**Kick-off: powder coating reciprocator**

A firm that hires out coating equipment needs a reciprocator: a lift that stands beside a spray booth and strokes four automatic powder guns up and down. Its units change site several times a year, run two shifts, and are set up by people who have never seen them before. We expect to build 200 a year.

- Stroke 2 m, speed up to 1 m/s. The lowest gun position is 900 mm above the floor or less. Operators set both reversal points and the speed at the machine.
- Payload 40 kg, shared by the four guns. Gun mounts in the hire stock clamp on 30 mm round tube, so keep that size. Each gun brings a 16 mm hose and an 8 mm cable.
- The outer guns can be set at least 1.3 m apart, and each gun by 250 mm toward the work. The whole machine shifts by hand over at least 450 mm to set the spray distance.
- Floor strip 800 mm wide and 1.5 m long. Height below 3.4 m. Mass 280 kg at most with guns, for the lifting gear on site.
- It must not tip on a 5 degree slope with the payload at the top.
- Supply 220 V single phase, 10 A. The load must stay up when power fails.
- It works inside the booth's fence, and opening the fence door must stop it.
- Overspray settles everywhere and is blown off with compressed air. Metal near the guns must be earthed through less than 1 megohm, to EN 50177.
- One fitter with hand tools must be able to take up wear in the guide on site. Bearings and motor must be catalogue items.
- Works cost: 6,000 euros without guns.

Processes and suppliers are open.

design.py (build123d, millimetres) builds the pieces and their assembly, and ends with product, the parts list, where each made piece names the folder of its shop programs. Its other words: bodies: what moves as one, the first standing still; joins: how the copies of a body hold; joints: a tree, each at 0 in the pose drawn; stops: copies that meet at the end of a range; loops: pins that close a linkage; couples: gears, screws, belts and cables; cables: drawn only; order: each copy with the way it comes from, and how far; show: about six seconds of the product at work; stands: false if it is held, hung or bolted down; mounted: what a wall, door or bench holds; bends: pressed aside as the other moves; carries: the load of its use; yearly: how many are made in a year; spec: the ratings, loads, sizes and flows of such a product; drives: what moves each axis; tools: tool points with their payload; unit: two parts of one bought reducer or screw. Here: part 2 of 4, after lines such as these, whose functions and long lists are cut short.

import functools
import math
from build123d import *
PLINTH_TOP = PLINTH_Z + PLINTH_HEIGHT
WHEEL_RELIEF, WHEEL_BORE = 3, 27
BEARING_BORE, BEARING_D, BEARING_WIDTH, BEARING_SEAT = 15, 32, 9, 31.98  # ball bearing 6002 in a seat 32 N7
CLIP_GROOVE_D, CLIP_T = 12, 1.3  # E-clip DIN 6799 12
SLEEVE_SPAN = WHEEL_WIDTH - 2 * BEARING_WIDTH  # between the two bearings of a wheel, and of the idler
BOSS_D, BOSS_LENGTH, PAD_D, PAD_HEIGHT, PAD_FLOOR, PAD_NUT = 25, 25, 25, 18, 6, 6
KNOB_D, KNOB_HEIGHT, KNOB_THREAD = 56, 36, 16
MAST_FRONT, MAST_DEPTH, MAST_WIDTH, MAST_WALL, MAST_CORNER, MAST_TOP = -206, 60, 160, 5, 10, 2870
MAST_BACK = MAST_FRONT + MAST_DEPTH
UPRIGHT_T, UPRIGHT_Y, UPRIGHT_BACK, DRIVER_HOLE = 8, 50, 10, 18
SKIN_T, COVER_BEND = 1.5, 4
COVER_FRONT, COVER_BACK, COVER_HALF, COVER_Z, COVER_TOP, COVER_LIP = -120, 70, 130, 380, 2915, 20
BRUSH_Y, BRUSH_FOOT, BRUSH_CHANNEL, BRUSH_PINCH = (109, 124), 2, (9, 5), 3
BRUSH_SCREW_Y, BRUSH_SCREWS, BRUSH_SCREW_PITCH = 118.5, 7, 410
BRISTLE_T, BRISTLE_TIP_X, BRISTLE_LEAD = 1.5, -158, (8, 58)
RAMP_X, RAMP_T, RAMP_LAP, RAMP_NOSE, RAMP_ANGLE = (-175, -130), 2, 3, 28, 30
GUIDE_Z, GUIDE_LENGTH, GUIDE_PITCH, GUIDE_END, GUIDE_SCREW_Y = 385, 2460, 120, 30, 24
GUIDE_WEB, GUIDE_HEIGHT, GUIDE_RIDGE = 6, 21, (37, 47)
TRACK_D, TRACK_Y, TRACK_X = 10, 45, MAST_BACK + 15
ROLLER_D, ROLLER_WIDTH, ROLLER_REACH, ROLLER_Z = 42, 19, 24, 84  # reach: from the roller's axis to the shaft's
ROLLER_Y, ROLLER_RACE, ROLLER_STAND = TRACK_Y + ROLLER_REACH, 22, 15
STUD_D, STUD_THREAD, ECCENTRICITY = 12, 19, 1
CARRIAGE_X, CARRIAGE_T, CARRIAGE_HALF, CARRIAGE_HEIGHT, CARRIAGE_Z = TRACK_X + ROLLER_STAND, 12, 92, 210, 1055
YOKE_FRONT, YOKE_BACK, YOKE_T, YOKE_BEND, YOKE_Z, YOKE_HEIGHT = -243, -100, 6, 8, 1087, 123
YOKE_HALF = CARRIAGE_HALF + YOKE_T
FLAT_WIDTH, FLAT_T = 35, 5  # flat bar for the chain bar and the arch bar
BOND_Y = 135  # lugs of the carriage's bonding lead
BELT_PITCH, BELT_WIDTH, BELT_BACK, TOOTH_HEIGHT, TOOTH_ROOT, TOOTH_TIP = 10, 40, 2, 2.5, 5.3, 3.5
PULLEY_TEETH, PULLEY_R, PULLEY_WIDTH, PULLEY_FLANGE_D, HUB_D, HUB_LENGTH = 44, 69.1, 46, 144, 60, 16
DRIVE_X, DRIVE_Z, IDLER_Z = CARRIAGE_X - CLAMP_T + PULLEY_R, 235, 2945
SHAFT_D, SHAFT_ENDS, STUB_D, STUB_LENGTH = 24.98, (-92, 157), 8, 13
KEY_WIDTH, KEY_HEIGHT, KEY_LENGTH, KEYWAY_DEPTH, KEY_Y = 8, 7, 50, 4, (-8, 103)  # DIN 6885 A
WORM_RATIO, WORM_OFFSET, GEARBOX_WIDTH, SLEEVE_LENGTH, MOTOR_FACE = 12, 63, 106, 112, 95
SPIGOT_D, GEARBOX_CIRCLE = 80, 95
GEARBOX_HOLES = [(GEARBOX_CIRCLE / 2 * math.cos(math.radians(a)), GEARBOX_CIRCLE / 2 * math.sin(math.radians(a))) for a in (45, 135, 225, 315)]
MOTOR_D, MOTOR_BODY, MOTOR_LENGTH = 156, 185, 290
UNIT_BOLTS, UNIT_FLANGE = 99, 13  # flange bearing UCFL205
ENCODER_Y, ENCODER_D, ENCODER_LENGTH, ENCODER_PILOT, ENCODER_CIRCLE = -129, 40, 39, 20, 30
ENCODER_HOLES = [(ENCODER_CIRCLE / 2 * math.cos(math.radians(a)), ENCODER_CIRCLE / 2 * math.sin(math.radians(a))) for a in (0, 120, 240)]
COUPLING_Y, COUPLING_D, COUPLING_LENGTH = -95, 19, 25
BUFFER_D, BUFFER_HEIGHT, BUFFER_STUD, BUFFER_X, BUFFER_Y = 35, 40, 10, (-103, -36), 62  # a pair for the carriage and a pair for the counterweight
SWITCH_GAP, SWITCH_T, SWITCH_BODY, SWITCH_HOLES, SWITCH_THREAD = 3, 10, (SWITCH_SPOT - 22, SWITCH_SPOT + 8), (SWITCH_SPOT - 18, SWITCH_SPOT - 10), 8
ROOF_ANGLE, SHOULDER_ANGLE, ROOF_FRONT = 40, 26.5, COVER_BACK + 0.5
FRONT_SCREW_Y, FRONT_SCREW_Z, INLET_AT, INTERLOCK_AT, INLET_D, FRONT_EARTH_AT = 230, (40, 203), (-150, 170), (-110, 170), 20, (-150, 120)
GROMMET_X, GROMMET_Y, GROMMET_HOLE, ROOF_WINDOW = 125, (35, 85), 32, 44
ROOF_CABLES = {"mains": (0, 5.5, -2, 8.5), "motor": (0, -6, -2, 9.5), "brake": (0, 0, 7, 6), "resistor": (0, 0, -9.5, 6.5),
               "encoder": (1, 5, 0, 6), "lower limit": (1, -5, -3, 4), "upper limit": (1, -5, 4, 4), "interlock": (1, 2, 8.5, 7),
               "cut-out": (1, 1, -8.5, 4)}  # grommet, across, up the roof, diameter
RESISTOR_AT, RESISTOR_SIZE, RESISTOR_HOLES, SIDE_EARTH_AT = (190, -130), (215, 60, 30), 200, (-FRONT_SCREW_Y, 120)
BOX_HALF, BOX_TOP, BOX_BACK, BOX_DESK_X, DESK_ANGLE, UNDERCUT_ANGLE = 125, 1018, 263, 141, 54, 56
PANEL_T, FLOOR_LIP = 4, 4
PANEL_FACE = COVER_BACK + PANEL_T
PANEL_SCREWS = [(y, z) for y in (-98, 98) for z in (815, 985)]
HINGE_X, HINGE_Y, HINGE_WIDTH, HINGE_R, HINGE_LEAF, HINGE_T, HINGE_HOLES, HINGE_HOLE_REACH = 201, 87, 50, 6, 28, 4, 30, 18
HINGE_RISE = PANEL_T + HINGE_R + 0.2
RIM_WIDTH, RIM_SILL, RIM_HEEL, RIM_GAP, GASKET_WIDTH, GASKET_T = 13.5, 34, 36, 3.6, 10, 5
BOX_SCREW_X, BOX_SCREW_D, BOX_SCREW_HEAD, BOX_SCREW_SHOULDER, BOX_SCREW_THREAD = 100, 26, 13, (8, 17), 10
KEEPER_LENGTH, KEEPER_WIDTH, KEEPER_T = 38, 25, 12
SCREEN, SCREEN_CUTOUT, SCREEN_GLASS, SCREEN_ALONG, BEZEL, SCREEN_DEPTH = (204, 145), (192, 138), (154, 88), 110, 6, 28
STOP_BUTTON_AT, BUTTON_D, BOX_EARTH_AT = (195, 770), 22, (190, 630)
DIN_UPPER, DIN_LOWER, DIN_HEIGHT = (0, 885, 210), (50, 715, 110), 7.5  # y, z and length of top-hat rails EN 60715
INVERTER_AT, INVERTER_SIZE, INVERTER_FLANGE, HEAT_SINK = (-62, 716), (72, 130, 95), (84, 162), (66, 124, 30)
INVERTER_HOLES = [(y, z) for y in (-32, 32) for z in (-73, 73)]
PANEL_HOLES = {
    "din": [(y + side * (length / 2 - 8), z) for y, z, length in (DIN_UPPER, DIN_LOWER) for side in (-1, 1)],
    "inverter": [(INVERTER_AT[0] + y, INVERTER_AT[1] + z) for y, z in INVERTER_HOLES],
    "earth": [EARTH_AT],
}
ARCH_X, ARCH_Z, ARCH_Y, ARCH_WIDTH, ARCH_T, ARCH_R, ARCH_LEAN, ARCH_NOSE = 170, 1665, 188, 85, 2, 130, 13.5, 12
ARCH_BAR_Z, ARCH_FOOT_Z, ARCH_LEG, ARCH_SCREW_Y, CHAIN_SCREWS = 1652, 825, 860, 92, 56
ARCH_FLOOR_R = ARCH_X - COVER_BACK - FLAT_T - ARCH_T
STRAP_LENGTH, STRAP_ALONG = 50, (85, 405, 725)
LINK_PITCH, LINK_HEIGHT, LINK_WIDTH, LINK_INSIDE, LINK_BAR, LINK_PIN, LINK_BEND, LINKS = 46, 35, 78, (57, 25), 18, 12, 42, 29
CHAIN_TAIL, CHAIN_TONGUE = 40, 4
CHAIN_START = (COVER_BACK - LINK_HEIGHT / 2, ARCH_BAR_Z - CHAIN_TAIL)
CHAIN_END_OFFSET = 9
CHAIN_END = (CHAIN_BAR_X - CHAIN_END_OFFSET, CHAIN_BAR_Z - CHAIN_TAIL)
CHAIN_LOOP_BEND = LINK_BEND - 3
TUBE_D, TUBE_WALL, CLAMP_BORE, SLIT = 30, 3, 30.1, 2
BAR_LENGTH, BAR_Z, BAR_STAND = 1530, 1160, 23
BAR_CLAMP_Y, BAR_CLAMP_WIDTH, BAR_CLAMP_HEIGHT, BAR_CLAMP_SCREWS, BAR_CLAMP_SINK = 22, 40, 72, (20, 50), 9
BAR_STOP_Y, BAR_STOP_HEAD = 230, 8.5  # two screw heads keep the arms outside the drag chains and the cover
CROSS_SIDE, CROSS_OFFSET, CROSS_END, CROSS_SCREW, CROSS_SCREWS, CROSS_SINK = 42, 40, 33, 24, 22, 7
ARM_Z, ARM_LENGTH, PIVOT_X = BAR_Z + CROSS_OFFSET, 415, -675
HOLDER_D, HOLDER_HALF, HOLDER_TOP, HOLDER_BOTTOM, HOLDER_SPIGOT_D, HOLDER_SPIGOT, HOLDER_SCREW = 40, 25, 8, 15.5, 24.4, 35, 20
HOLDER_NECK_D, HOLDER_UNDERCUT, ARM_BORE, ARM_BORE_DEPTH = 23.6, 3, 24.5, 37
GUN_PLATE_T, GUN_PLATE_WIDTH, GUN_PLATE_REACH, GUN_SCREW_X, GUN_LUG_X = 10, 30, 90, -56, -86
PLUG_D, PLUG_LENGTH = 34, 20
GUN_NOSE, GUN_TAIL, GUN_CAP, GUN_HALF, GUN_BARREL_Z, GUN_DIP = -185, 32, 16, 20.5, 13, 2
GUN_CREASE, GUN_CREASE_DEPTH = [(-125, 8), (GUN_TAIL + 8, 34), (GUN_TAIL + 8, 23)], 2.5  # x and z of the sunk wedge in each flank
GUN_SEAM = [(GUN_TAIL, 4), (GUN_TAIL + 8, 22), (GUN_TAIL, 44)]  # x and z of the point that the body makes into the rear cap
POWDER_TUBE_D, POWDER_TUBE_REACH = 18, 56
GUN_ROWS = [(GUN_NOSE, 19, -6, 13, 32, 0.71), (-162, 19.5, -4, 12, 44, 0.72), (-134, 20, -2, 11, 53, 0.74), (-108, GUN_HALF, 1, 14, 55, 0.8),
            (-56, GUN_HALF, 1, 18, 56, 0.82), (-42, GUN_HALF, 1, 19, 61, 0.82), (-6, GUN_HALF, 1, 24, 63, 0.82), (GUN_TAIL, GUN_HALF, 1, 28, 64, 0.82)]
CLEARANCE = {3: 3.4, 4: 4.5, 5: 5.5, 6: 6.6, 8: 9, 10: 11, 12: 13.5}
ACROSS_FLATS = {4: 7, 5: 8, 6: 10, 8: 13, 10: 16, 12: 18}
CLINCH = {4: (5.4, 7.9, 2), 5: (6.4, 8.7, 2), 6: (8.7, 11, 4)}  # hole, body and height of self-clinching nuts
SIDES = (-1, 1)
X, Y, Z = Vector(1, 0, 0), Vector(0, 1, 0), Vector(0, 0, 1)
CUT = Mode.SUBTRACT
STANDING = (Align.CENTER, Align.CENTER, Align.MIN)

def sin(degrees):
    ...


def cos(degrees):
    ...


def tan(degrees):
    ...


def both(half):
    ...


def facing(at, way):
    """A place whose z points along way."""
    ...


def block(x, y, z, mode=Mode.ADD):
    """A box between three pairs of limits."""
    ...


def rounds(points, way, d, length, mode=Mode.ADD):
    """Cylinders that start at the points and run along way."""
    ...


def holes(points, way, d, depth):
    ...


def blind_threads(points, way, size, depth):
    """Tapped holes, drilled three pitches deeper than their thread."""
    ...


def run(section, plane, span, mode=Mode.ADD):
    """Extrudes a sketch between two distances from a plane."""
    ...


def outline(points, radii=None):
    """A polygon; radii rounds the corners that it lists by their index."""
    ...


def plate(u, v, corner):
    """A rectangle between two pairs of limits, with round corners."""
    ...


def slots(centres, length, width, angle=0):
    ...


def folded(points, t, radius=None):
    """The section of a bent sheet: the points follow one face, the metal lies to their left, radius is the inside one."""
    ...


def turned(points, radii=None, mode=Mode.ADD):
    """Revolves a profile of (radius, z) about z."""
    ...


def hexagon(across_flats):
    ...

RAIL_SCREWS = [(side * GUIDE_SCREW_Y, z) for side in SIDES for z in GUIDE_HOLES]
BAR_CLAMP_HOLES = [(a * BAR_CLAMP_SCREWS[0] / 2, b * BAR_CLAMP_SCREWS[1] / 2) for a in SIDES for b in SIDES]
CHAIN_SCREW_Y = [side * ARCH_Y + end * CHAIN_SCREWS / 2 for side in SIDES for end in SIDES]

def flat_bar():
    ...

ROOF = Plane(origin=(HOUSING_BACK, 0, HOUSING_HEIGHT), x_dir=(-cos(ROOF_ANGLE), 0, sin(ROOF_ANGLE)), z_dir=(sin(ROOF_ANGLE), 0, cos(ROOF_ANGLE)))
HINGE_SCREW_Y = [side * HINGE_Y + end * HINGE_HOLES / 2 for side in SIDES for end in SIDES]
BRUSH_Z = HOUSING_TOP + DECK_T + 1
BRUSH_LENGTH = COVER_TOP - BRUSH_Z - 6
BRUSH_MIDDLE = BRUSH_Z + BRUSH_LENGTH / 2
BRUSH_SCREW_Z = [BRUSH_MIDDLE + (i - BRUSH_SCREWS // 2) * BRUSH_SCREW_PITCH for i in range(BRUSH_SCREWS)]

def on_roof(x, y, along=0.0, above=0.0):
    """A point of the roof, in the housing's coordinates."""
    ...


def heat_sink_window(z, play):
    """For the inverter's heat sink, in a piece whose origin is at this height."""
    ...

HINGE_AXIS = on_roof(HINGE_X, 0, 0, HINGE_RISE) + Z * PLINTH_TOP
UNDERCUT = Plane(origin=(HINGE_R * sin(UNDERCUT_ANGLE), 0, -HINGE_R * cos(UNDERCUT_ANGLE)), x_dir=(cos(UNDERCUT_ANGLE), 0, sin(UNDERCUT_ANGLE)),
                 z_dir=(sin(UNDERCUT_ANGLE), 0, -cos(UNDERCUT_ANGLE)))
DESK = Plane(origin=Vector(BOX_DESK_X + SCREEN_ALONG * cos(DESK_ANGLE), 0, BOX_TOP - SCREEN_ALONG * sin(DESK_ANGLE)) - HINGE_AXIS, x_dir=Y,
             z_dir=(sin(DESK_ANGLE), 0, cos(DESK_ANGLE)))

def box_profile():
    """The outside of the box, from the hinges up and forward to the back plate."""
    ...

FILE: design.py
def make_box_shell():
    with BuildPart() as shell:
        run(folded(box_profile(), SKIN_T), Plane.XZ, both(BOX_HALF - SKIN_T))
        run(plate(both(SCREEN_CUTOUT[0] / 2), both(SCREEN_CUTOUT[1] / 2), 1), DESK, (0, -SKIN_T), CUT)  # cutout of a 7 inch panel
        holes([UNDERCUT.from_local_coords((HINGE_HOLE_REACH, y, 0)) for y in HINGE_SCREW_Y], -UNDERCUT.z_dir, CLEARANCE[4], SKIN_T)
        holes([Vector(BOX_SCREW_X, 0, BOX_TOP) - HINGE_AXIS], -Z, BOX_SCREW_SHOULDER[0] + 0.3, SKIN_T)
    return shell.part


def box_side():
    profile = box_profile()
    front, heel = profile[-1][0], ROOF.z_dir * (PANEL_T + 0.8 - HINGE_RISE)
    run(outline(profile + [(front, heel.Z + (heel.X - front) * tan(ROOF_ANGLE)), (heel.X, heel.Z)], {i: 2 * SKIN_T for i in (1, 2, 3)}), Plane.XY, (0, SKIN_T))


def make_box_side():
    with BuildPart() as side:
        box_side()
    return side.part


def make_box_button_side():
    with BuildPart() as side:
        box_side()
        holes([(STOP_BUTTON_AT[0] - HINGE_AXIS.X, STOP_BUTTON_AT[1] - HINGE_AXIS.Z, 0)], Z, BUTTON_D + 0.3, SKIN_T)  # 22 mm panel hole
    return side.part


def seal_line(off, top, end):
    """Down the cover's back from top, and down the roof until end short of the hinges, so far off both; as (x, z)."""
    x, low = COVER_BACK + off - HINGE_AXIS.X, ROOF.x_dir * end + ROOF.z_dir * (off - HINGE_RISE)
    return [(x, top - HINGE_AXIS.Z), (x, low.Z + (low.X - x) * tan(ROOF_ANGLE)), (low.X, low.Z)]


def seal_window(half, top, end):
    """Cuts the opening that the electrics pass through."""
    run(folded(seal_line(0, top, end), PANEL_T + RIM_GAP + 2 * SKIN_T, SKIN_T), Plane.XZ, both(half), CUT)


def make_box_rim():
    """A frame welded into the box all round. It carries the gasket, and its sill shuts the hinges out"""
    heel = UNDERCUT.from_local_coords((RIM_HEEL, 0, -SKIN_T))
    with BuildPart() as rim:
        run(folded(seal_line(PANEL_T + RIM_GAP, BOX_TOP - SKIN_T, RIM_SILL) + [(heel.X, heel.Z)], SKIN_T), Plane.XZ, both(BOX_HALF - SKIN_T))
        seal_window(BOX_HALF - SKIN_T - RIM_WIDTH, BOX_TOP - SKIN_T - RIM_WIDTH, RIM_SILL + RIM_WIDTH + 2)
    return rim.part


def make_box_gasket():
    """Bought by the metre and drawn free: the rim squeezes it by 28 % against the back plate"""
    edge, inside = 2 * SKIN_T, 2 * SKIN_T + GASKET_WIDTH
    with BuildPart() as gasket:
        run(folded(seal_line(PANEL_T + RIM_GAP - GASKET_T, BOX_TOP - edge, RIM_SILL + edge), GASKET_T, 2 * SKIN_T), Plane.XZ, both(BOX_HALF - edge))
        seal_window(BOX_HALF - inside, BOX_TOP - inside, RIM_SILL + inside)
    return gasket.part


def make_back_plate():
    """Carries the electrics, and is folded into the floor of the box, which lies on the roof. Its ears hold the feet of the arches."""
    face = COVER_BACK - HINGE_AXIS.X
    through = lambda points, d: holes([(face, y, z - HINGE_AXIS.Z) for y, z in points], X, d, PANEL_T)
    in_floor = lambda points, d: holes([p + Z * PLINTH_TOP - HINGE_AXIS for p in points], ROOF.z_dir, d, PANEL_T)
    with BuildPart() as panel:
        run(folded(seal_line(0, BOX_TOP, -FLOOR_LIP), PANEL_T, RIM_GAP + 2 * SKIN_T), Plane.XZ, both(BOX_HALF))
        block((face, face + PANEL_T), both(ARCH_Y + ARCH_WIDTH / 2), [ARCH_FOOT_Z - HINGE_AXIS.Z + z for z in both(FLAT_WIDTH / 2)])
        run(heat_sink_window(HINGE_AXIS.Z, 1), Plane.YZ, (face, face + PANEL_T), CUT)
        through(PANEL_SCREWS + [(y, ARCH_FOOT_Z) for y in CHAIN_SCREW_Y], CLEARANCE[6])
        through(sum(PANEL_HOLES.values(), [(BOND_Y, ARCH_FOOT_Z)]), 4)
        in_floor([on_roof(GROMMET_X, y) for y in GROMMET_Y], GROMMET_HOLE)
        in_floor([on_roof(HINGE_X, y, HINGE_HOLE_REACH) for y in HINGE_SCREW_Y], CLEARANCE[4])
    return panel.part


def make_keeper():
    """Welded to the back plate; takes the box screw"""
    with BuildPart() as keeper:
        block((0, KEEPER_LENGTH), both(KEEPER_WIDTH / 2), (-KEEPER_T, 0))
        holes([(BOX_SCREW_X - PANEL_FACE, 0, 0)], -Z, 6, KEEPER_T)
    return keeper.part


def box_opening():
    """The angle at which the round corner under the box's rear wall comes to lie on the roof."""
    (x, z), r = box_profile()[1], 2 * SKIN_T
    centre = Vector(x - r, 0, z + r * tan((90 - UNDERCUT_ANGLE) / 2))
    return math.degrees(math.atan2(centre.Z, centre.X) + math.asin((HINGE_RISE - r) / centre.length)) + ROOF_ANGLE


# =====================================================================================================================
# Hose arches, about the centre of their bow
# =====================================================================================================================
def on_leg(radius, along):
    """A point beside the arch's straight leg, as (x, z)."""
    return (radius * cos(ARCH_LEAN) - along * sin(ARCH_LEAN), -radius * sin(ARCH_LEAN) - along * cos(ARCH_LEAN))


def bow(inner, outer, start):
    """A ring sector from start degrees above the front, over the crown, to the leg."""
    with BuildSketch() as sketch:
        with BuildLine():
            for radius in (inner, outer):
                CenterArc((0, 0), radius, -ARCH_LEAN, 180 - start + ARCH_LEAN)
            Line(on_leg(inner, 0), on_leg(outer, 0))
            Line((-inner * cos(start), inner * sin(start)), (-outer * cos(start), outer * sin(start)))
        make_face()
    return sketch.sketch


ARCH_FOOT_X = PANEL_FACE - ARCH_X
ARCH_KNEE = on_leg(ARCH_FLOOR_R, (ARCH_FLOOR_R * cos(ARCH_LEAN) - ARCH_FOOT_X) / sin(ARCH_LEAN))


def make_arch_floor():
    span, r = both(ARCH_WIDTH / 2 - ARCH_T), ARCH_FLOOR_R
    with BuildPart() as floor:
        run(bow(r, r + ARCH_T, 0), Plane.XZ, span)
        block((-r - ARCH_T, -r), span, (ARCH_BAR_Z - FLAT_WIDTH / 2 - ARCH_Z, 0))
        run(folded([on_leg(r, 0), ARCH_KNEE, (ARCH_FOOT_X, ARCH_FOOT_Z - FLAT_WIDTH / 2 - ARCH_Z)], ARCH_T), Plane.XZ, span)
        holes([(-r, side * CHAIN_SCREWS / 2, ARCH_BAR_Z - ARCH_Z) for side in SIDES], -X, CLEARANCE[6], ARCH_T)
        holes([(ARCH_FOOT_X, side * CHAIN_SCREWS / 2, ARCH_FOOT_Z - ARCH_Z) for side in SIDES], X, CLEARANCE[6], ARCH_T)
    return floor.part


def make_arch_cheek():
    toe = on_leg(ARCH_R, ARCH_LEG)
    with BuildPart() as cheek:
        run(bow(ARCH_FLOOR_R, ARCH_R, ARCH_NOSE), Plane.XY, (0, ARCH_T))
        run(outline([on_leg(ARCH_FLOOR_R, 0), ARCH_KNEE, (ARCH_FOOT_X, toe[1] + (toe[0] - ARCH_FOOT_X) * tan(ARCH_LEAN)), toe, on_leg(ARCH_R, 0)]), Plane.XY, (0, ARCH_T))
    return cheek.part


def make_arch_strap():
    with BuildPart() as strap:
        Box(STRAP_LENGTH, ARCH_WIDTH - 2 * ARCH_T, ARCH_T, align=STANDING)
    return strap.part


def make_arch_bar():
    with BuildPart() as bar:
        flat_bar()
        holes([(0, side * ARCH_SCREW_Y, 0) for side in SIDES], X, CLEARANCE[6], FLAT_T)
    return bar.part


# =====================================================================================================================
# Crossbar and gun mounts
# =====================================================================================================================
def tube(length):
    rounds([(0, 0, 0)], Z, TUBE_D, length)
    holes([(0, 0, 0)], Z, TUBE_D - 2 * TUBE_WALL, length)


def clamp_bore(centre, way, length):
    """A bore for the 30 mm tube, with a lead-in at each end."""
    r, half = CLAMP_BORE / 2, length / 2
    profile = [(0, -half), (r + 0.5, -half), (r, 0.5 - half), (r, half - 0.5), (r + 0.5, half), (0, half)]
    revolve(facing(centre, way) * (Plane.XZ * outline(profile)), Axis(centre, way), mode=CUT)


def make_crossbar():
    with BuildPart() as bar:
        tube(BAR_LENGTH)
        holes([(0, 0, BAR_LENGTH / 2 + y) for y in both(BAR_STOP_Y)], -X, 5, TUBE_D / 2)
    return bar.part


def make_gun_arm():
    with BuildPart() as arm:
        tube(ARM_LENGTH)
        holes([(0, 0, 0)], Z, ARM_BORE, ARM_BORE_DEPTH)
        holes([(0, 0, HOLDER_SCREW)], X, CLEARANCE[5], TUBE_D / 2)
    return arm.part


def make_bar_clamp():
    """Holds the crossbar on the yoke; the upper screws draw the slit shut"""
    screws = [(-BAR_STAND, *p) for p in BAR_CLAMP_HOLES]
    with BuildPart() as clamp:
        Box(2 * BAR_STAND, BAR_CLAMP_WIDTH, BAR_CLAMP_HEIGHT)
        clamp_bore((0, 0, 0), Y, BAR_CLAMP_WIDTH)
        block(both(SLIT / 2), both(BAR_CLAMP_WIDTH), (0, BAR_CLAMP_HEIGHT), CUT)
        holes(screws, X, CLEARANCE[8], 2 * BAR_STAND)
        holes(screws, X, 14, BAR_CLAMP_SINK)
    return clamp.part


def make_cross_clamp():
    """Two slit bores at right angles: the crossbar below, along y, and a gun arm above, along x."""
    half = CROSS_SIDE / 2
    with BuildPart() as clamp:
        block(both(half), both(half), (-CROSS_END, CROSS_OFFSET + CROSS_END))
        clamp_bore((0, 0, 0), Y, CROSS_SIDE)
        clamp_bore((0, 0, CROSS_OFFSET), X, CROSS_SIDE)
        block(both(SLIT / 2), both(half), (0, -CROSS_END), CUT)
        block(both(half), both(SLIT / 2), (CROSS_OFFSET, CROSS_OFFSET + CROSS_END), CUT)
        lower = [(half, side * CROSS_SCREWS / 2, -CROSS_SCREW) for side in SIDES]
        upper = [(side * CROSS_SCREWS / 2, -half, CROSS_OFFSET + CROSS_SCREW) for side in SIDES]
        for screws, way in ((lower, -X), (upper, Y)):
            holes(screws, way, 6, CROSS_SIDE)
            holes(screws, way, CLEARANCE[6], half)
            holes(screws, way, 11, CROSS_SINK)
    return clamp.part


def make_gun_holder():
    """Plugs into the arm; the gun swivels on its upper flat."""
    r, spigot, neck, end = HOLDER_D / 2, HOLDER_SPIGOT_D / 2, HOLDER_NECK_D / 2, HOLDER_HALF + HOLDER_SPIGOT
    with BuildPart() as holder:
        turned([(0, -HOLDER_HALF), (r - 2, -HOLDER_HALF), (r, 2 - HOLDER_HALF), (r, HOLDER_HALF), (neck, HOLDER_HALF), (neck, HOLDER_HALF + HOLDER_UNDERCUT),
                (spigot, HOLDER_HALF + HOLDER_UNDERCUT), (spigot, end - 1), (spigot - 1, end), (0, end)])
        block((-HOLDER_TOP, -r), both(r), both(HOLDER_HALF), CUT)
        block((HOLDER_BOTTOM, r), both(r), both(HOLDER_HALF), CUT)
        holes([(-r, 0, 0)], X, CLEARANCE[8], HOLDER_D)
        blind_threads([(spigot, 0, HOLDER_HALF + HOLDER_SCREW)], -X, 5, 12)
    return holder.part


def make_gun_plate():
    with BuildPart() as shoe:
        run(slots([(-GUN_PLATE_REACH / 2, 0)], GUN_PLATE_REACH + GUN_PLATE_WIDTH, GUN_PLATE_WIDTH), Plane.XY, (0, GUN_PLATE_T))
        holes([(0, 0, 0)], Z, 8, GUN_PLATE_T)
        holes([(GUN_SCREW_X, 0, 0), (GUN_LUG_X, 0, 0)], Z, CLEARANCE[6], GUN_PLATE_T)
    return shoe.part


# =====================================================================================================================
# Bought: fasteners and bearings
# =====================================================================================================================
@functools.cache
def make_screw(name):
    """A screw by its standard name, its head on z = 0."""
    standard, size = name.split(" M")
    d, length = map(int, size.split("x"))
    with BuildPart() as screw:
        turned([(0, -length), (d / 2 - 0.12 * d, -length), (d / 2, 0.12 * d - length), (d / 2, 0), (0, 0)])
        if standard == "ISO4762":
            head = {3: 5.5, 4: 7, 5: 8.5, 6: 10, 8: 13, 10: 16}[d]
            turned([(0, 0), (head / 2, 0), (head / 2, 0.9 * d), (head / 2 - 0.1 * d, d), (0, d)])
            run(hexagon({3: 2.5, 4: 3, 5: 4, 6: 5, 8: 6, 10: 8}[d]), Plane.XY, (0.45 * d, d), CUT)
        elif standard == "ISO4017":
            run(hexagon(ACROSS_FLATS[d]), Plane.XY, (0, {8: 5.3, 10: 6.4, 12: 7.5}[d]))
        elif standard == "ISO7045":
            head, height = {3: (5.6, 2.4), 4: (8, 3.1), 5: (9.5, 3.7), 6: (12, 4.6)}[d]
            turned([(0, 0), (head / 2, 0), (head / 2, height), (0, height)], {2: 0.55 * height})
            block(both(0.45 * d), both(0.1 * d), (0.45 * height, height), CUT)
            block(both(0.1 * d), both(0.45 * d), (0.45 * height, height), CUT)
        elif standard == "ISO10642":
            turned([(0, -0.62 * d), (d / 2, -0.62 * d), (1.12 * d, 0), (0, 0)])
            run(hexagon(0.6 * d), Plane.XY, (-0.4 * d, 0), CUT)
        elif standard == "ISO4026":
            run(hexagon(d / 2), Plane.XY, (-0.4 * d, 0), CUT)
    return screw.part


def make_nut(d, height=None, across=None):
    height = height or {4: 3.2, 6: 5.2, 8: 6.8, 10: 8.4, 12: 10.8}[d]
    with BuildPart() as nut:
        run(hexagon(across or ACROSS_FLATS[d]), Plane.XY, (0, height))
        holes([(0, 0, 0)], Z, d, height)
    return nut.part


def make_lock_nut(d):
    """ISO 10511, with its nylon ring"""
    height, body = {4: (5, 3.2), 6: (7, 5.2), 8: (9.2, 6.8), 12: (14.4, 10.8)}[d]
    with BuildPart() as nut:
        add(make_nut(d, body))
        turned([(d / 2, body), (0.47 * ACROSS_FLATS[d], body), (0.4 * ACROSS_FLATS[d], height), (d / 2, height)])
    return nut.part


def make_ring(bore, outside, width):
    with BuildPart() as ring:
        rounds([(0, 0, 0)], Z, outside, width)
        holes([(0, 0, 0)], Z, bore, width)
    return ring.part


WASHERS = {6: (6.4, 12, 1.6), 10: (10.5, 20, 2), 12: (13, 24, 2.5)}  # ISO 7089
SPRING_WASHER = (8.4, 18, 2)  # DIN 6796, drawn flat


def make_clinch_nut(d):
    shank, outside, height = CLINCH[d]
    with BuildPart() as nut:
        turned([(d / 2, -0.9), (shank / 2, -0.9), (shank / 2, 0), (outside / 2, 0), (outside / 2, height), (d / 2, height)])
    return nut.part


def make_clinch_stud(d, length):
    with BuildPart() as stud:
        turned([(0, 0), (d / 2, 0), (d / 2, length - 0.12 * d), (0.38 * d, length), (0, length)])
    return stud.part


def make_e_clip():
    with BuildPart() as clip:
        add(make_ring(CLIP_GROOVE_D, 23, CLIP_T))
        block((0, 12), both(5.1), (0, CLIP_T), CUT)
    return clip.part


def make_key():
    with BuildPart() as key:
        run(slots([(0, 0)], KEY_LENGTH, KEY_WIDTH, 90), Plane.YZ, (0, KEY_HEIGHT))
    return key.part


def keyed_bore(span):
    """25 H8 with an 8 mm keyway toward +x."""
    holes([(0, 0, span[0])], Z, 25, span[1] - span[0])
    block((0, 15.8), both(KEY_WIDTH / 2), span, CUT)


def make_star_knob():
    with BuildPart() as knob:
        turned([(0, 0), (11, 0), (12, 14), (KNOB_D / 2, 20), (KNOB_D / 2, KNOB_HEIGHT - 2), (0, KNOB_HEIGHT)], {3: 3, 4: 5})
        holes([((KNOB_D / 2 + 3) * cos(a * 360 / 7), (KNOB_D / 2 + 3) * sin(a * 360 / 7), 0) for a in range(7)], Z, 17, KNOB_HEIGHT)
        holes([(0, 0, 0)], Z, 12, KNOB_THREAD + 4)
    return knob.part


def make_lock_pad():
    with BuildPart() as pad:
        turned([(0, 0), (PAD_D / 2, 0), (PAD_D / 2, PAD_FLOOR), (9, PAD_HEIGHT), (6, PAD_HEIGHT), (6, PAD_FLOOR), (0, PAD_FLOOR)])
    return pad.part


def make_thumb_screw(head_d, head, collar, length):
    with BuildPart() as screw:
        turned([(0, -length), (2.4, -length), (3, 0.6 - length), (3, 0), (5.5, 0), (5.5, collar), (head_d / 2, collar), (head_d / 2, collar + head), (0, collar + head)], {7: 1.5})
    return screw.part


def make_box_screw():
    """Opens only with a hexagon key. Its shoulder holds the box against the gasket, and seats on the keeper."""
    r, (d, shoulder) = BOX_SCREW_D / 2, BOX_SCREW_SHOULDER
    end, shank = -shoulder - BOX_SCREW_THREAD, d / 2 - 0.02
    with BuildPart() as screw:
        turned([(0, end), (2.4, end), (3, end + 0.6), (3, -shoulder), (shank - 0.4, -shoulder), (shank, 0.4 - shoulder), (shank, 0), (r, 0), (r, BOX_SCREW_HEAD), (0, BOX_SCREW_HEAD)], {8: 1.5})
        run(hexagon(5), Plane.XY, (BOX_SCREW_HEAD - 5, BOX_SCREW_HEAD), CUT)
    return screw.part


def make_buffer():
    with BuildPart() as buffer:
        turned([(0, -BUFFER_STUD), (4, -BUFFER_STUD), (4, 0), (BUFFER_D / 2, 0), (BUFFER_D / 2, 12), (9, BUFFER_HEIGHT), (0, BUFFER_HEIGHT)], {4: 20, 5: 5})
    return buffer.part


def make_tube_plug():
    bore = TUBE_D / 2 - TUBE_WALL
    with BuildPart() as plug:
        ribs = [point for z in (-16, -12, -8) for point in ((bore - 0.8, z), (bore + 0.3, z + 2), (bore + 0.3, z + 3), (bore - 0.8, z + 3))]
        turned([(0, 8), (bore - 3, 8), (bore - 3, -16), *ribs, (bore - 0.8, 0), (PLUG_D / 2, 0), (PLUG_D / 2, PLUG_LENGTH), (0, PLUG_LENGTH)], {len(ribs) + 5: 15})
    return plug.part


def make_grommet(hole, t, cables):
    """Grips each of its cables, given as (x, y, diameter), and keeps the powder out."""
    r, rim = hole / 2, 3
    with BuildPart() as grommet:
        turned([(0, -t - 2), (r + 0.5, -t - 2), (r + 0.5, -t), (r, -t), (r, 0), (r + rim, 0), (r + rim, 2), (0, 2)])
        for x, y, d in cables:
            holes([(x, y, 2)], -Z, d, t + 4)
    return grommet.part


def make_roof_grommet(number):
    return make_grommet(GROMMET_HOLE, PANEL_T, [(along, -across, d) for grommet, across, along, d in ROOF_CABLES.values() if grommet == number])


def brush_root(x, y, z, mode=Mode.ADD):
    """The fold of the bristles in the holder's channel, which is pinched shut at both ends; x, y and z give the middle of its mouth."""
    depth, span = BRUSH_CHANNEL[0] / 2, [z + v for v in both(BRUSH_LENGTH / 2 - BRUSH_PINCH)]
    block((x, x + depth), [y + v for v in both(BRISTLE_T / 2)], span, mode)
    block((x + depth, x + depth + BRISTLE_T), [y + v for v in both(BRISTLE_T)], span, mode)


def make_brush_holder():
    """The aluminium back of a strip brush, about its screws"""
    (inner, outer), (depth, width) = (y - BRUSH_SCREW_Y for y in BRUSH_Y), BRUSH_CHANNEL
    with BuildPart() as holder:
        run(outline([(0, inner), (0, outer), (-BRUSH_FOOT, outer), (-BRUSH_FOOT, inner + width), (-depth, inner + width), (-depth, inner)]), Plane.XY, both(BRUSH_LENGTH / 2))
        brush_root(-depth, inner + width / 2, 0, CUT)
        holes([(0, 0, z - BRUSH_MIDDLE) for z in BRUSH_SCREW_Z], -X, CLEARANCE[4], BRUSH_FOOT)
    return holder.part


def make_brush(side):
    """The bristles trail forward onto the mast"""
    root, rest = Vector(COVER_FRONT - BRUSH_CHANNEL[0], BRUSH_Y[0] + (BRUSH_CHANNEL[1] - BRISTLE_T) / 2), Vector(BRISTLE_TIP_X, MAST_WIDTH / 2)
    lifted = YOKE_HALF + RAMP_T
    aside = Vector(root.X - math.sqrt((rest - root).length ** 2 - (root.Y - lifted) ** 2), lifted)
    (near, far), low, high = BRISTLE_LEAD, YOKE_Z, YOKE_Z + YOKE_HEIGHT
    rows = [(BRUSH_Z, rest), (low - far, rest), (low - near, aside), (high + near, aside), (high + far, rest), (BRUSH_Z + BRUSH_LENGTH, rest)]
    section = lambda tip: outline([(p.X, side * p.Y) for p in (root, root + Y * BRISTLE_T, tip + Y * BRISTLE_T, tip)][::side])
    with BuildPart() as brush:
        loft([Plane.XY.offset(z) * section(tip) for z, tip in rows], ruled=True)
        brush_root(root.X, side * (root.Y + BRISTLE_T / 2), BRUSH_MIDDLE)
    return brush.part


# =====================================================================================================================
# Bought: guide and drive
# =====================================================================================================================
def make_guide_rail():
    """An aluminium section, made for unmachined frames: it holds its two hardened shafts at their gauge by itself. The belt runs between its ridges."""
    inner, outer = GUIDE_RIDGE
    half = [(0, outer), (GUIDE_HEIGHT, outer), (GUIDE_HEIGHT, inner), (GUIDE_WEB, inner)]
    with BuildPart() as rail:
        run(outline(half + [(x, -y) for x, y in half[::-1]]), Plane.XY, (0, GUIDE_LENGTH))
        holes([(TRACK_X - MAST_BACK, y, 0) for y in both(TRACK_Y)], Z, TRACK_D, GUIDE_LENGTH)
        with Locations(*[facing((GUIDE_WEB, *p), X) for p in RAIL_SCREWS]):
            CounterSinkHole(CLEARANCE[5] / 2, 5.6, GUIDE_WEB, 90)
    return rail.part


def make_guide_shaft():
    with BuildPart() as shaft:
        rounds([(0, 0, 0)], Z, TRACK_D, GUIDE_LENGTH)
    return shaft.part


def make_guide_roller():
    """Sealed and greased for life; its groove runs dry on the shaft."""
    groove = TRACK_D / 2 + 0.2
    with BuildPart() as roller:
        rounds([(0, 0, -ROLLER_WIDTH / 2)], Z, ROLLER_D, ROLLER_WIDTH)
        Torus(ROLLER_REACH - TRACK_D / 2 + groove, groove, mode=CUT)
        holes([(0, 0, -ROLLER_WIDTH / 2)], Z, ROLLER_RACE + 0.1, ROLLER_WIDTH)
        holes([(0, 0, -4.05)], Z, ROLLER_RACE + 6.1, 8.1)
    return roller.part


def make_roller_stud(eccentricity):
    shank, start = (0, -eccentricity), -ROLLER_WIDTH / 2 - 2
    end = ROLLER_STAND + CARRIAGE_T + STUD_THREAD
    with BuildPart() as stud:
        rounds([(0, 0, start)], Z, ROLLER_RACE, ROLLER_STAND - start)
        rounds([(0, 0, -4)], Z, ROLLER_RACE + 6, 8)
        rounds([(*shank, ROLLER_STAND)], Z, STUD_D - 0.03, CARRIAGE_T)
        rounds([(*shank, end)], -Z, STUD_D, STUD_THREAD)
        chamfer(stud.edges().group_by(Axis.Z)[-1], 1)
        run(Pos(*shank) * hexagon(6), Plane.XY, (end - 6, end), CUT)
    return stud.part


def pulley_rim():
    """44 grooves between two flanges."""
    points = []
    for i in range(PULLEY_TEETH):
        for radius, across in ((PULLEY_R, -3.3), (PULLEY_R - 2.7, -2.3), (PULLEY_R - 2.7, 2.3), (PULLEY_R, 3.3)):
            angle = (i + 0.5) * 360 / PULLEY_TEETH + math.degrees(across / radius)
            points.append((radius * cos(angle), radius * sin(angle)))
    run(outline(points), Plane.XY, both(PULLEY_WIDTH / 2 - 2))
    rounds([(0, 0, -PULLEY_WIDTH / 2), (0, 0, PULLEY_WIDTH / 2 - 2)], Z, PULLEY_FLANGE_D, 2)


HUB_SCREW_Z = -PULLEY_WIDTH / 2 - HUB_LENGTH / 2


def make_drive_pulley():
    with BuildPart() as pulley:
        pulley_rim()
        rounds([(0, 0, -PULLEY_WIDTH / 2)], -Z, HUB_D, HUB_LENGTH)
        keyed_bore((-PULLEY_WIDTH / 2 - HUB_LENGTH, PULLEY_WIDTH / 2))
        holes([(0, 0, HUB_SCREW_Z)], Y, 8, HUB_D / 2)
        holes([(*p, -PULLEY_WIDTH / 2) for p in GEARBOX_HOLES], Z, DRIVER_HOLE, PULLEY_WIDTH)  # the gearbox screws go in, and are checked, through these
    return pulley.part


def make_idler_pulley():
    with BuildPart() as pulley:
        pulley_rim()
        holes([(0, 0, -PULLEY_WIDTH / 2)], Z, WHEEL_BORE, PULLEY_WIDTH)
        holes([(0, 0, -PULLEY_WIDTH / 2), (0, 0, SLEEVE_SPAN / 2)], Z, BEARING_SEAT, (PULLEY_WIDTH - SLEEVE_SPAN) / 2)
    return pulley.part


def make_belt():
    """About the drive shaft."""
    centres, wrap = IDLER_Z - DRIVE_Z, PULLEY_TEETH // 2
    tooth = ((0, -TOOTH_ROOT / 2), (TOOTH_HEIGHT, -TOOTH_TIP / 2), (TOOTH_HEIGHT, TOOTH_TIP / 2), (0, TOOTH_ROOT / 2))
    half = [(PULLEY_R - h, (i + 0.5) * BELT_PITCH + s) for i in range(centres // BELT_PITCH) for h, s in tooth]
    for i in range(wrap):
        for h, s in tooth:
            angle, radius = (i + 0.5) * 180 / wrap + math.degrees(s / PULLEY_R), PULLEY_R + 0.02 - h
            half.append((radius * cos(angle), centres + radius * sin(angle)))
    back = slots([(0, centres / 2)], centres + 2 * (PULLEY_R + BELT_BACK), 2 * (PULLEY_R + BELT_BACK), 90).wire()
    teeth = Wire.make_polygon(half + [(-x, centres - z) for x, z in half])
    with BuildPart() as belt:
        extrude(Plane.XZ.offset(-BELT_WIDTH / 2) * Face(back, [teeth]), amount=BELT_WIDTH, dir=-Y, clean=False)
    return belt.part

def make_worm_box():
    """About its output axis y; the worm lies along x above it."""
    half, worm = GEARBOX_WIDTH / 2, (0, 0, WORM_OFFSET)
    with BuildPart() as case:
        run(plate(both(72), (-72, 102), 10), Plane.XZ, both(half - 18))
        for side in SIDES:
            for z in ((-72, -64), (94, 102)):
                block((side * 36, side * 66), both(half - 2), z)
        rounds([(0, -half, 0)], Y, 110, GEARBOX_WIDTH)
        rounds([(0, -SLEEVE_LENGTH / 2, 0)], Y, SPIGOT_D, SLEEVE_LENGTH)
        rounds([Vector(worm) - X * 74], X, 68, 74 + MOTOR_FACE)
        rounds([Vector(worm) + X * (MOTOR_FACE - 10)], X, 120, 10)
        rounds([(MOTOR_FACE - 10, 50 * cos(a), WORM_OFFSET + 50 * sin(a)) for a in (45, 135, 225, 315)], -X, 10, 5)
        rounds([(-20, 0, 102)], Z, 16, 9)  # breather
        holes([(0, -26, 0)], Y, 116, 52)
        holes([(0, -SLEEVE_LENGTH / 2, 0)], Y, 45.1, SLEEVE_LENGTH)
        holes([Vector(worm) - X * 45], X, 50, 90)
        holes([Vector(worm) - X * 66], X, 25.1, 66 + MOTOR_FACE)
        holes([(x, -half, z) for x, z in GEARBOX_HOLES], Y, 8, 14)
    return case.part


def make_worm_wheel():
    with BuildPart() as wheel:
        rounds([(0, 0, -SLEEVE_LENGTH / 2)], Z, 45, SLEEVE_LENGTH)
        rounds([(0, 0, -25.9)], Z, 56, 51.8)
        rounds([(0, 0, -13)], Z, 93, 26)
        keyed_bore(both(SLEEVE_LENGTH / 2))
    return wheel.part


def make_worm():
    """From the motor's flange face forward."""
    with BuildPart() as worm:
        rounds([(0, 0, 0)], -X, 25, MOTOR_FACE + 65.9)
        rounds([(-MOTOR_FACE - 28, 0, 0)], X, 32, 56)
        holes([(0, 0, 0)], -X, 19, 41)
    return worm.part


TERMINAL_BOX = ((45, 140), (-MOTOR_D / 2 - 46, -60), both(47))


def make_motor_stator():
    with BuildSketch() as ribbed:
        Circle(MOTOR_D / 2 - 12)
        with PolarLocations(MOTOR_D / 2 - 7, 28):
            Rectangle(14, 3)
    with BuildPart() as stator:
        rounds([(0, 0, 0)], X, 120, 14)
        rounds([(14, 0, 0)], X, MOTOR_D - 22, MOTOR_BODY - 14)
        run(ribbed.sketch, Plane.YZ, (26, MOTOR_BODY - 14))
        block(*TERMINAL_BOX)
        holes([(25, 0, 0)], X, 76, MOTOR_BODY - 45)
        holes([(0, 0, 0)], X, 20.1, MOTOR_BODY)
    return stator.part


def make_motor_rotor():
    with BuildPart() as rotor:
        rounds([(-40, 0, 0)], X, 19, 40)
        rounds([(0, 0, 0)], X, 20, MOTOR_LENGTH - 12)
        rounds([(25.1, 0, 0)], X, 28, MOTOR_BODY - 45.2)
        rounds([(52, 0, 0)], X, 75, 86)
        rounds([(MOTOR_BODY + 1, 0, 0)], X, 84, 7)  # brake disc
        rounds([(MOTOR_LENGTH - 42, 0, 0)], X, 124, 3)  # fan
        with Locations(*[Rot(a, 0, 0) * Pos(MOTOR_LENGTH - 28, 34, 0) for a in range(0, 360, 45)]):
            Box(24, 52, 2)
    return rotor.part


def make_motor_brake():
    with BuildPart() as brake:
        rounds([(MOTOR_BODY, 0, 0)], X, 105, 50)
        holes([(MOTOR_BODY, 0, 0)], X, 88, 8.3)
        holes([(MOTOR_BODY, 0, 0)], X, 36, 50)
    return brake.part


def make_motor_cowl():
    start, r = MOTOR_BODY - 14, MOTOR_D / 2
    with BuildPart() as cowl:
        revolve(outline([(start, r - 11), (start + 4, r - 11), (start + 4, r - 1), (MOTOR_LENGTH - 14, r - 1), (MOTOR_LENGTH - 1, r - 14), (MOTOR_LENGTH - 1, 0),
                         (MOTOR_LENGTH, 0), (MOTOR_LENGTH, r - 13.5), (MOTOR_LENGTH - 13.5, r), (start, r)]), Axis.X)
        for row in range(-4, 5):
            run(slots([(0, 12 * row)], 2 * math.sqrt(58 ** 2 - (12 * row) ** 2), 7), Plane.YZ, (MOTOR_LENGTH - 1, MOTOR_LENGTH), CUT)
    return cowl.part


UNIT_SET_Z = 31


def make_flange_bearing():
    with BuildPart() as housing:
        run(slots([(0, 0)], UNIT_BOLTS + 31, 31, 90), Plane.XY, (0, UNIT_FLANGE))
        run(outline([(side * 13, end * (UNIT_BOLTS / 2 + 8)) if tip else (side * 33, end * 9) for side, end, tip in
                     ((1, -1, 1), (1, -1, 0), (1, 1, 0), (1, 1, 1), (-1, 1, 1), (-1, 1, 0), (-1, -1, 0), (-1, -1, 1))]), Plane.XY, (0, UNIT_FLANGE))
        rounds([(0, 0, 0)], Z, 68, 27)
        holes([(0, 0, 0)], Z, 34.1, 27)
        holes([(0, 0, 9)], Z, 44, 14)
        holes([(0, side * UNIT_BOLTS / 2, 0) for side in SIDES], Z, 16, UNIT_FLANGE)
    return housing.part


def make_flange_bearing_ring():
    with BuildPart() as ring:
        rounds([(0, 0, 2)], Z, 34, 34)
        rounds([(0, 0, 9.05)], Z, 43.9, 13.9)
        holes([(0, 0, 0)], Z, 25, 36)
        holes([(0, 0, UNIT_SET_Z)], Y, 6, 17)
    return ring.part


def make_coupling():
    with BuildPart() as coupling:
        rounds([(0, 0, 0)], Z, COUPLING_D, COUPLING_LENGTH)
        holes([(0, 0, 0)], Z, STUB_D, COUPLING_LENGTH / 2)
        holes([(0, 0, 0)], Z, 6, COUPLING_LENGTH)
        for i in range(4):
            block((-10, 6) if i % 2 else (-6, 10), both(10), (9 + 2 * i, 9.8 + 2 * i), CUT)
        holes([(0, 0, 4), (0, 0, COUPLING_LENGTH - 4)], Y, 4, COUPLING_D / 2)
    return coupling.part


def make_encoder():
    with BuildPart() as encoder:
        rounds([(0, 0, 0)], Z, ENCODER_D, ENCODER_LENGTH)
        rounds([(0, 0, 0)], -Z, ENCODER_PILOT, 5)
        holes([(0, 0, -5)], Z, 6.1, 30)
        holes([(0, 0, 20)], Z, 32, 6)
        holes([(*p, 0) for p in ENCODER_HOLES], Z, 3, 7)
    return encoder.part


def make_encoder_shaft():
    with BuildPart() as shaft:
        rounds([(0, 0, -20)], Z, 6, 41)
        rounds([(0, 0, 20.1)], Z, 30, 5.8)
    return shaft.part


def make_limit_switch():
    with BuildPart() as switch:
        run(plate(both(9), SWITCH_BODY, 2), Plane.YZ, (0, -SWITCH_T))
        holes([(0, 0, z) for z in SWITCH_HOLES], -X, 3, SWITCH_THREAD)
    return switch.part


# =====================================================================================================================
# Bought: electrics, each mounted on the plane z = 0
# =====================================================================================================================
def make_din_rail(length):
    hat = [(-17.5, DIN_HEIGHT - 1), (-13.5, DIN_HEIGHT - 1), (-13.5, 0), (13.5, 0), (13.5, DIN_HEIGHT - 1), (17.5, DIN_HEIGHT - 1)]
    with BuildPart() as rail:
        run(folded(hat, 1, 0.5), Plane.YZ, both(length / 2))
        holes([(side * (length / 2 - 8), 0, 0) for side in SIDES], Z, CLEARANCE[4], 1)
    return rail.part


def din_module(width, height, shoulder, depth):
    """A case that snaps on a top-hat rail, with a terminal shoulder above and below its nose."""
    block(both(width / 2), both(height / 2), (DIN_HEIGHT - 3, shoulder))
    block(both(width / 2), both(height / 2 - 16), (shoulder, depth))
    block(both(width / 2), both(16.9), (0, DIN_HEIGHT), CUT)
    block(both(width / 2), both(17.5), (DIN_HEIGHT - 1, DIN_HEIGHT), CUT)


def terminal_screws(count, pitch, height, z):
    holes([((i - (count - 1) / 2) * pitch, side * (height / 2 - 8), z) for i in range(count) for side in SIDES], -Z, min(pitch - 2, 7), 5)


def make_breaker():
    with BuildPart() as breaker:
        din_module(36, 82, 55, 74)
        terminal_screws(2, 18, 82, 55)
        block(both(16), (2, 10), (74, 83))
    return breaker.part


def make_contactor():
    with BuildPart() as contactor:
        din_module(36, 82, 52, 70)
        terminal_screws(4, 8.5, 82, 52)
    return contactor.part


def make_safety_relay():
    with BuildPart() as relay:
        din_module(22.5, 90, 62, 90)
        terminal_screws(4, 5, 90, 62)
    return relay.part


def make_relay():
    with BuildPart() as relay:
        din_module(22, 70, 32, 68)
        terminal_screws(2, 9, 70, 32)
    return relay.part


def make_plc():
    with BuildPart() as plc:
        din_module(70, 90, 58, 80)
        terminal_screws(9, 7, 90, 58)
    return plc.part


def make_terminals():
    with BuildPart() as strip:
        din_module(80, 48, 42, 48)
        terminal_screws(12, 6.2, 48, 42)
    return strip.part


def make_inverter():
    """Its sealed flange lies on the back plate. The heat sink stands behind that, in the air that rises through the column."""
    (width, height, depth), (sink_width, sink_height, sink_depth) = INVERTER_SIZE, HEAT_SINK
    with BuildPart() as inverter:
        block(both(INVERTER_FLANGE[0] / 2), both(INVERTER_FLANGE[1] / 2), (0, 4))
        block(both(width / 2), both(height / 2), (4, depth - 5))
        block(both(28), (0, 50), (depth - 5, depth))
        block(both(sink_width / 2), both(sink_height / 2), (-sink_depth, 0))
        for i in range(7):
            block((9 * i - 30, 9 * i - 24), both(sink_height / 2), (-sink_depth, -8), CUT)
        holes([(*p, 0) for p in INVERTER_HOLES], Z, CLEARANCE[4], 4)
    return inverter.part


def make_resistor():
    length, width, height = RESISTOR_SIZE
    with BuildPart() as resistor:
        block(both(length / 2), both(width / 2), (0, 2))
        block(both(RESISTOR_HOLES / 2 - 9), both(width / 2), (2, height))
        holes([(side * RESISTOR_HOLES / 2, 0, 0) for side in SIDES], Z, CLEARANCE[4], 2)
    return resistor.part


def make_earth_lug():
    with BuildPart() as lug:
        add(make_ring(4.3, 9, 1))
        block(both(2.5), (3, 16), (0, 1))
        block(both(2.5), (8, 16), (1, 4))
    return lug.part


SCREEN_CLAMP_X = SCREEN_CUTOUT[0] / 2 - 12


def make_touch_screen():
    with BuildPart() as screen:
        run(plate(both(SCREEN[0] / 2), both(SCREEN[1] / 2), 6), Plane.XY, (0, BEZEL))
        chamfer(screen.edges().group_by(Axis.Z)[-1], 1.5)
        run(plate(both(SCREEN_CUTOUT[0] / 2 - 0.5), both(SCREEN_CUTOUT[1] / 2 - 0.5), 2), Plane.XY, (0, -SCREEN_DEPTH))
        run(plate(both(SCREEN_GLASS[0] / 2 + 10), both(SCREEN_GLASS[1] / 2 + 12), 3), Plane.XY, (BEZEL - 1, BEZEL), CUT)
        block(both(SCREEN_GLASS[0] / 2), both(SCREEN_GLASS[1] / 2), (BEZEL - 4, BEZEL), CUT)
        holes([(side * SCREEN_CLAMP_X, 0, -SCREEN_DEPTH) for side in SIDES], Z, 4, 10)
    return screen.part


def make_screen_glass():
    with BuildPart() as glass:
        block(both(SCREEN_GLASS[0] / 2), both(SCREEN_GLASS[1] / 2), (BEZEL - 4, BEZEL - 1.5))
    return glass.part


def make_screen_clamp():
    edge = SCREEN_CUTOUT[0] / 2 + 4
    with BuildPart() as clamp:
        run(folded([(SCREEN_CLAMP_X - 8, -SCREEN_DEPTH - 2), (edge, -SCREEN_DEPTH - 2), (edge, -SKIN_T)], 2, 1), Plane.XZ, both(40))
        holes([(SCREEN_CLAMP_X, 0, -SCREEN_DEPTH)], -Z, CLEARANCE[4], 2)
    return clamp.part


def make_stop_button():
    r = BUTTON_D / 2
    with BuildPart() as button:
        turned([(0, -42), (r - 1, -42), (r - 1, -14), (r, -14), (r, 0), (15, 0), (15, 7), (9, 7), (9, 16), (20, 16), (20, 28), (0, 30)], {10: 7})
    return button.part


def make_socket(poles):
    r = INLET_D / 2
    with BuildPart() as socket:
        turned([(0, -20), (r - 2, -20), (r - 2, -12), (r, -12), (r, 0), (14, 0), (14, 3), (r, 3), (r, 14), (r - 2, 14), (r - 2, 3), (0, 3)])
        rounds([(4 * cos(a), 4 * sin(a), 3) for a in range(90, 450, 360 // poles)], Z, min(2.5, 20 / poles), 9)
        block(both(1), (r - 3, r - 1), (3, 14))  # key
    return socket.part


def hinge_leaf(across, knuckles, hole):
    """A leaf along +x, between two heights beside the pin, which lies along y."""
    block((HINGE_R + 0.6, HINGE_LEAF), both(HINGE_WIDTH / 2), across)
    for span in knuckles:
        rounds([(0, span[0], 0)], Y, 2 * HINGE_R, span[1] - span[0])
        block((1, HINGE_R + 1), span, across)
    holes([(HINGE_HOLE_REACH, side * HINGE_HOLES / 2, min(across)) for side in SIDES], Z, hole, HINGE_T)


def make_hinge_foot():
    half = HINGE_WIDTH / 2
    with BuildPart() as leaf:
        hinge_leaf((-HINGE_R - 0.2, HINGE_T - HINGE_R - 0.2), [(-half, -10.1), (10.1, half)], CLEARANCE[4])
        rounds([(0, -half, 0)], Y, HINGE_R, HINGE_WIDTH)
    return leaf.part


def make_hinge_leaf():
    with BuildPart() as leaf:
        hinge_leaf((HINGE_R - SKIN_T - HINGE_T, HINGE_R - SKIN_T), [(-10, 10)], 4)
        holes([(0, -HINGE_WIDTH / 2, 0)], Y, HINGE_R + 0.04, HINGE_WIDTH)
    return leaf.part


# =====================================================================================================================
# Bought: drag chain 25 x 57. A link runs along x from its pins to its eyes, and bends toward -z
# =====================================================================================================================
LINK_R, LINK_GAP = LINK_HEIGHT / 2, 0.6
LINK_INNER, LINK_MIDDLE, LINK_OUTER = LINK_INSIDE[0] / 2, (LINK_INSIDE[0] + LINK_WIDTH) / 4, LINK_WIDTH / 2


def link_pins(reach):
    """Inner cheeks with pins at the origin, and full side walls on to reach."""
    for side in SIDES:
        inner = (side * LINK_INNER, side * (LINK_MIDDLE - 0.15))
        rounds([(0, inner[0], 0)], side * Y, LINK_HEIGHT, abs(inner[1] - inner[0]))
        rounds([(0, inner[0], 0)], side * Y, LINK_PIN, LINK_OUTER - LINK_INNER - 0.5)
        block((0, reach), inner, both(LINK_R))
        block((LINK_R + LINK_GAP, reach), (side * LINK_INNER, side * LINK_OUTER), both(LINK_R))


def link_eyes(x, start):
    """Outer cheeks with eyes at x. Their noses stop the next link when it is straight, and at full bend."""
    knee, tip = LINK_R * tan(LINK_BEND / 2), LINK_R * tan((90 - LINK_BEND) / 2)
    nose = outline([(start, LINK_R), (start, -LINK_R), (x + tip, -LINK_R), (x + LINK_R, -knee), (x + LINK_R, LINK_R)], {3: LINK_R, 4: 12})
    for side in SIDES:
        run(nose, Plane.XZ, (side * (LINK_MIDDLE + 0.15), side * LINK_OUTER))
        block((start, x - LINK_R - LINK_GAP), (side * LINK_INNER, side * LINK_OUTER), both(LINK_R))
    holes([(x, -LINK_OUTER, 0)], Y, LINK_PIN + 0.3, LINK_WIDTH)


def make_chain_link():
    with BuildPart() as link:
        link_pins(LINK_PITCH / 2)
        link_eyes(LINK_PITCH, LINK_PITCH / 2)
        for side in SIDES:
            block((LINK_PITCH / 2 - LINK_BAR / 2, LINK_PITCH / 2 + LINK_BAR / 2), both(LINK_INNER), (side * LINK_INSIDE[1] / 2, side * LINK_R))
    return link.part


def make_chain_fixed_end():
    with BuildPart() as end:
        link_eyes(0, -LINK_R - 10)
        block((-CHAIN_TAIL - 14, -LINK_R - 2), both(LINK_OUTER), (LINK_R - CHAIN_TONGUE, LINK_R))
        holes([(-CHAIN_TAIL, side * CHAIN_SCREWS / 2, 0) for side in SIDES], Z, CLEARANCE[6], LINK_R)
    return end.part


def make_chain_moving_end():
    with BuildPart() as end:
        link_pins(CHAIN_TAIL - FLAT_WIDTH / 2 - 0.5)
        block((LINK_R + LINK_GAP, CHAIN_TAIL + FLAT_WIDTH / 2), both(LINK_OUTER), (-CHAIN_END_OFFSET, CHAIN_TONGUE - CHAIN_END_OFFSET))
        for side in SIDES:
            block((LINK_R + LINK_GAP, CHAIN_TAIL + FLAT_WIDTH / 2), (side * (LINK_OUTER - 4), side * LINK_OUTER), (-CHAIN_END_OFFSET, LINK_R))
        holes([(CHAIN_TAIL, side * CHAIN_SCREWS / 2, 0) for side in SIDES], -Z, CLEARANCE[6], LINK_R)
    return end.part


def chain_pins(headings):
    pins = [CHAIN_START]
    for heading in headings:
        pins.append((pins[-1][0] + LINK_PITCH * cos(heading), pins[-1][1] - LINK_PITCH * sin(heading)))
    return pins


def chain_headings(lift):
    """How the links hang with the carriage at this lift (90 is straight down, 270 straight up): a catenary, rounded at the bottom by the links' stops."""
    turn = lambda u, spread: math.copysign(min(abs(u) * CHAIN_LOOP_BEND, math.degrees(math.atan2(abs(u), spread))), u)
    lay = lambda lowest, spread: [180 + turn(i - lowest, spread) for i in range(LINKS)]
    miss = lambda *shape: complex(*chain_pins(lay(*shape))[-1]) - complex(CHAIN_END[0], CHAIN_END[1] + lift)
    lowest, spread, step = (LINKS + (CHAIN_START[1] - CHAIN_END[1] - lift) / LINK_PITCH) / 2, 0.8, 1e-4
    for _ in range(20):
        off = miss(lowest, spread)
        a, b = (miss(lowest + step, spread) - off) / step, (miss(lowest, spread + step) - off) / step
        area = (a.conjugate() * b).imag
        lowest, spread = lowest - (off.conjugate() * b).imag / area, spread - (a.conjugate() * off).imag / area
    return lay(lowest, spread)


def chain_bends(lift):
    headings = chain_headings(lift)
    return [b - a for a, b in zip([90] + headings, headings)]


# =====================================================================================================================
# Bought: automatic powder gun, about its swivel on the gun plate
# =====================================================================================================================
BARREL = Plane(origin=(GUN_NOSE, 0, GUN_BARREL_Z), x_dir=Y, z_dir=(-cos(GUN_DIP), 0, -sin(GUN_DIP)))


def gun_section(x, half, bottom, widest, top, full):
    with BuildSketch(Plane.YZ.offset(x)) as section:
        with BuildLine():
            for far, k in ((top, full), (bottom, min(full, 0.76))):
                shoulder = widest + (far - widest) * k
                Spline((half, widest), (half * k, shoulder), (0, far), (-half * k, shoulder), (-half, widest),
                       tangents=[(-0.08, math.copysign(1, far - widest)), (-0.08, -math.copysign(1, far - widest))])
        make_face()
    return section.sketch


def powder_way(d):
    holes([BARREL.from_local_coords((0, 0, 20))], -BARREL.z_dir, d, 400)


def gun_tail():
    """The rear cap's outside, before the seam divides it."""
    row = GUN_ROWS[-1]
    return [gun_section(*row), gun_section(GUN_TAIL + GUN_CAP, row[1] - 2, row[2] + 1, row[3], row[4] - 2, row[5])]


def make_gun_body():
    with BuildPart() as body:
        loft([gun_section(*row) for row in GUN_ROWS] + gun_tail()[1:], ruled=True)
        run(outline([(GUN_TAIL, -10), *GUN_SEAM, (GUN_TAIL, 80), (GUN_TAIL + 30, 80), (GUN_TAIL + 30, -10)]), Plane.XZ, both(GUN_HALF + 2), CUT)
        for side in SIDES:
            run(outline(GUN_CREASE), Plane.XZ, (side * (GUN_HALF - GUN_CREASE_DEPTH), side * (GUN_HALF + 2)), CUT)
        block((-GUN_PLATE_REACH - 12, GUN_TAIL), both(11), (0, 8))
        rounds([(GUN_LUG_X, 0, 0)], -Z, 6.4, 6)
        rounds([BARREL.from_local_coords((0, 0, -4))], BARREL.z_dir, 30, 18)
        powder_way(POWDER_TUBE_D - 4)
        holes([(GUN_SCREW_X, 0, 0)], Z, 6, 9)  # its brass insert
    return body.part


def make_gun_back():
    """The rear cap, with the cable plug and the rinsing air nipple."""
    with BuildPart() as cap:
        loft(gun_tail(), ruled=True)
        run(outline([(GUN_TAIL - 1, GUN_SEAM[0][1]), *GUN_SEAM, (GUN_TAIL - 1, GUN_SEAM[-1][1])]), Plane.XZ, both(GUN_HALF + 2), CUT)
        for d, length in ((20, 14), (14, 34), (9, 54)):
            rounds([(GUN_TAIL + GUN_CAP, 0, 48)], X, d, length)
        rounds([(GUN_TAIL + GUN_CAP, 8, 9)], X, 6, 18)
        powder_way(POWDER_TUBE_D - 4)
    return cap.part
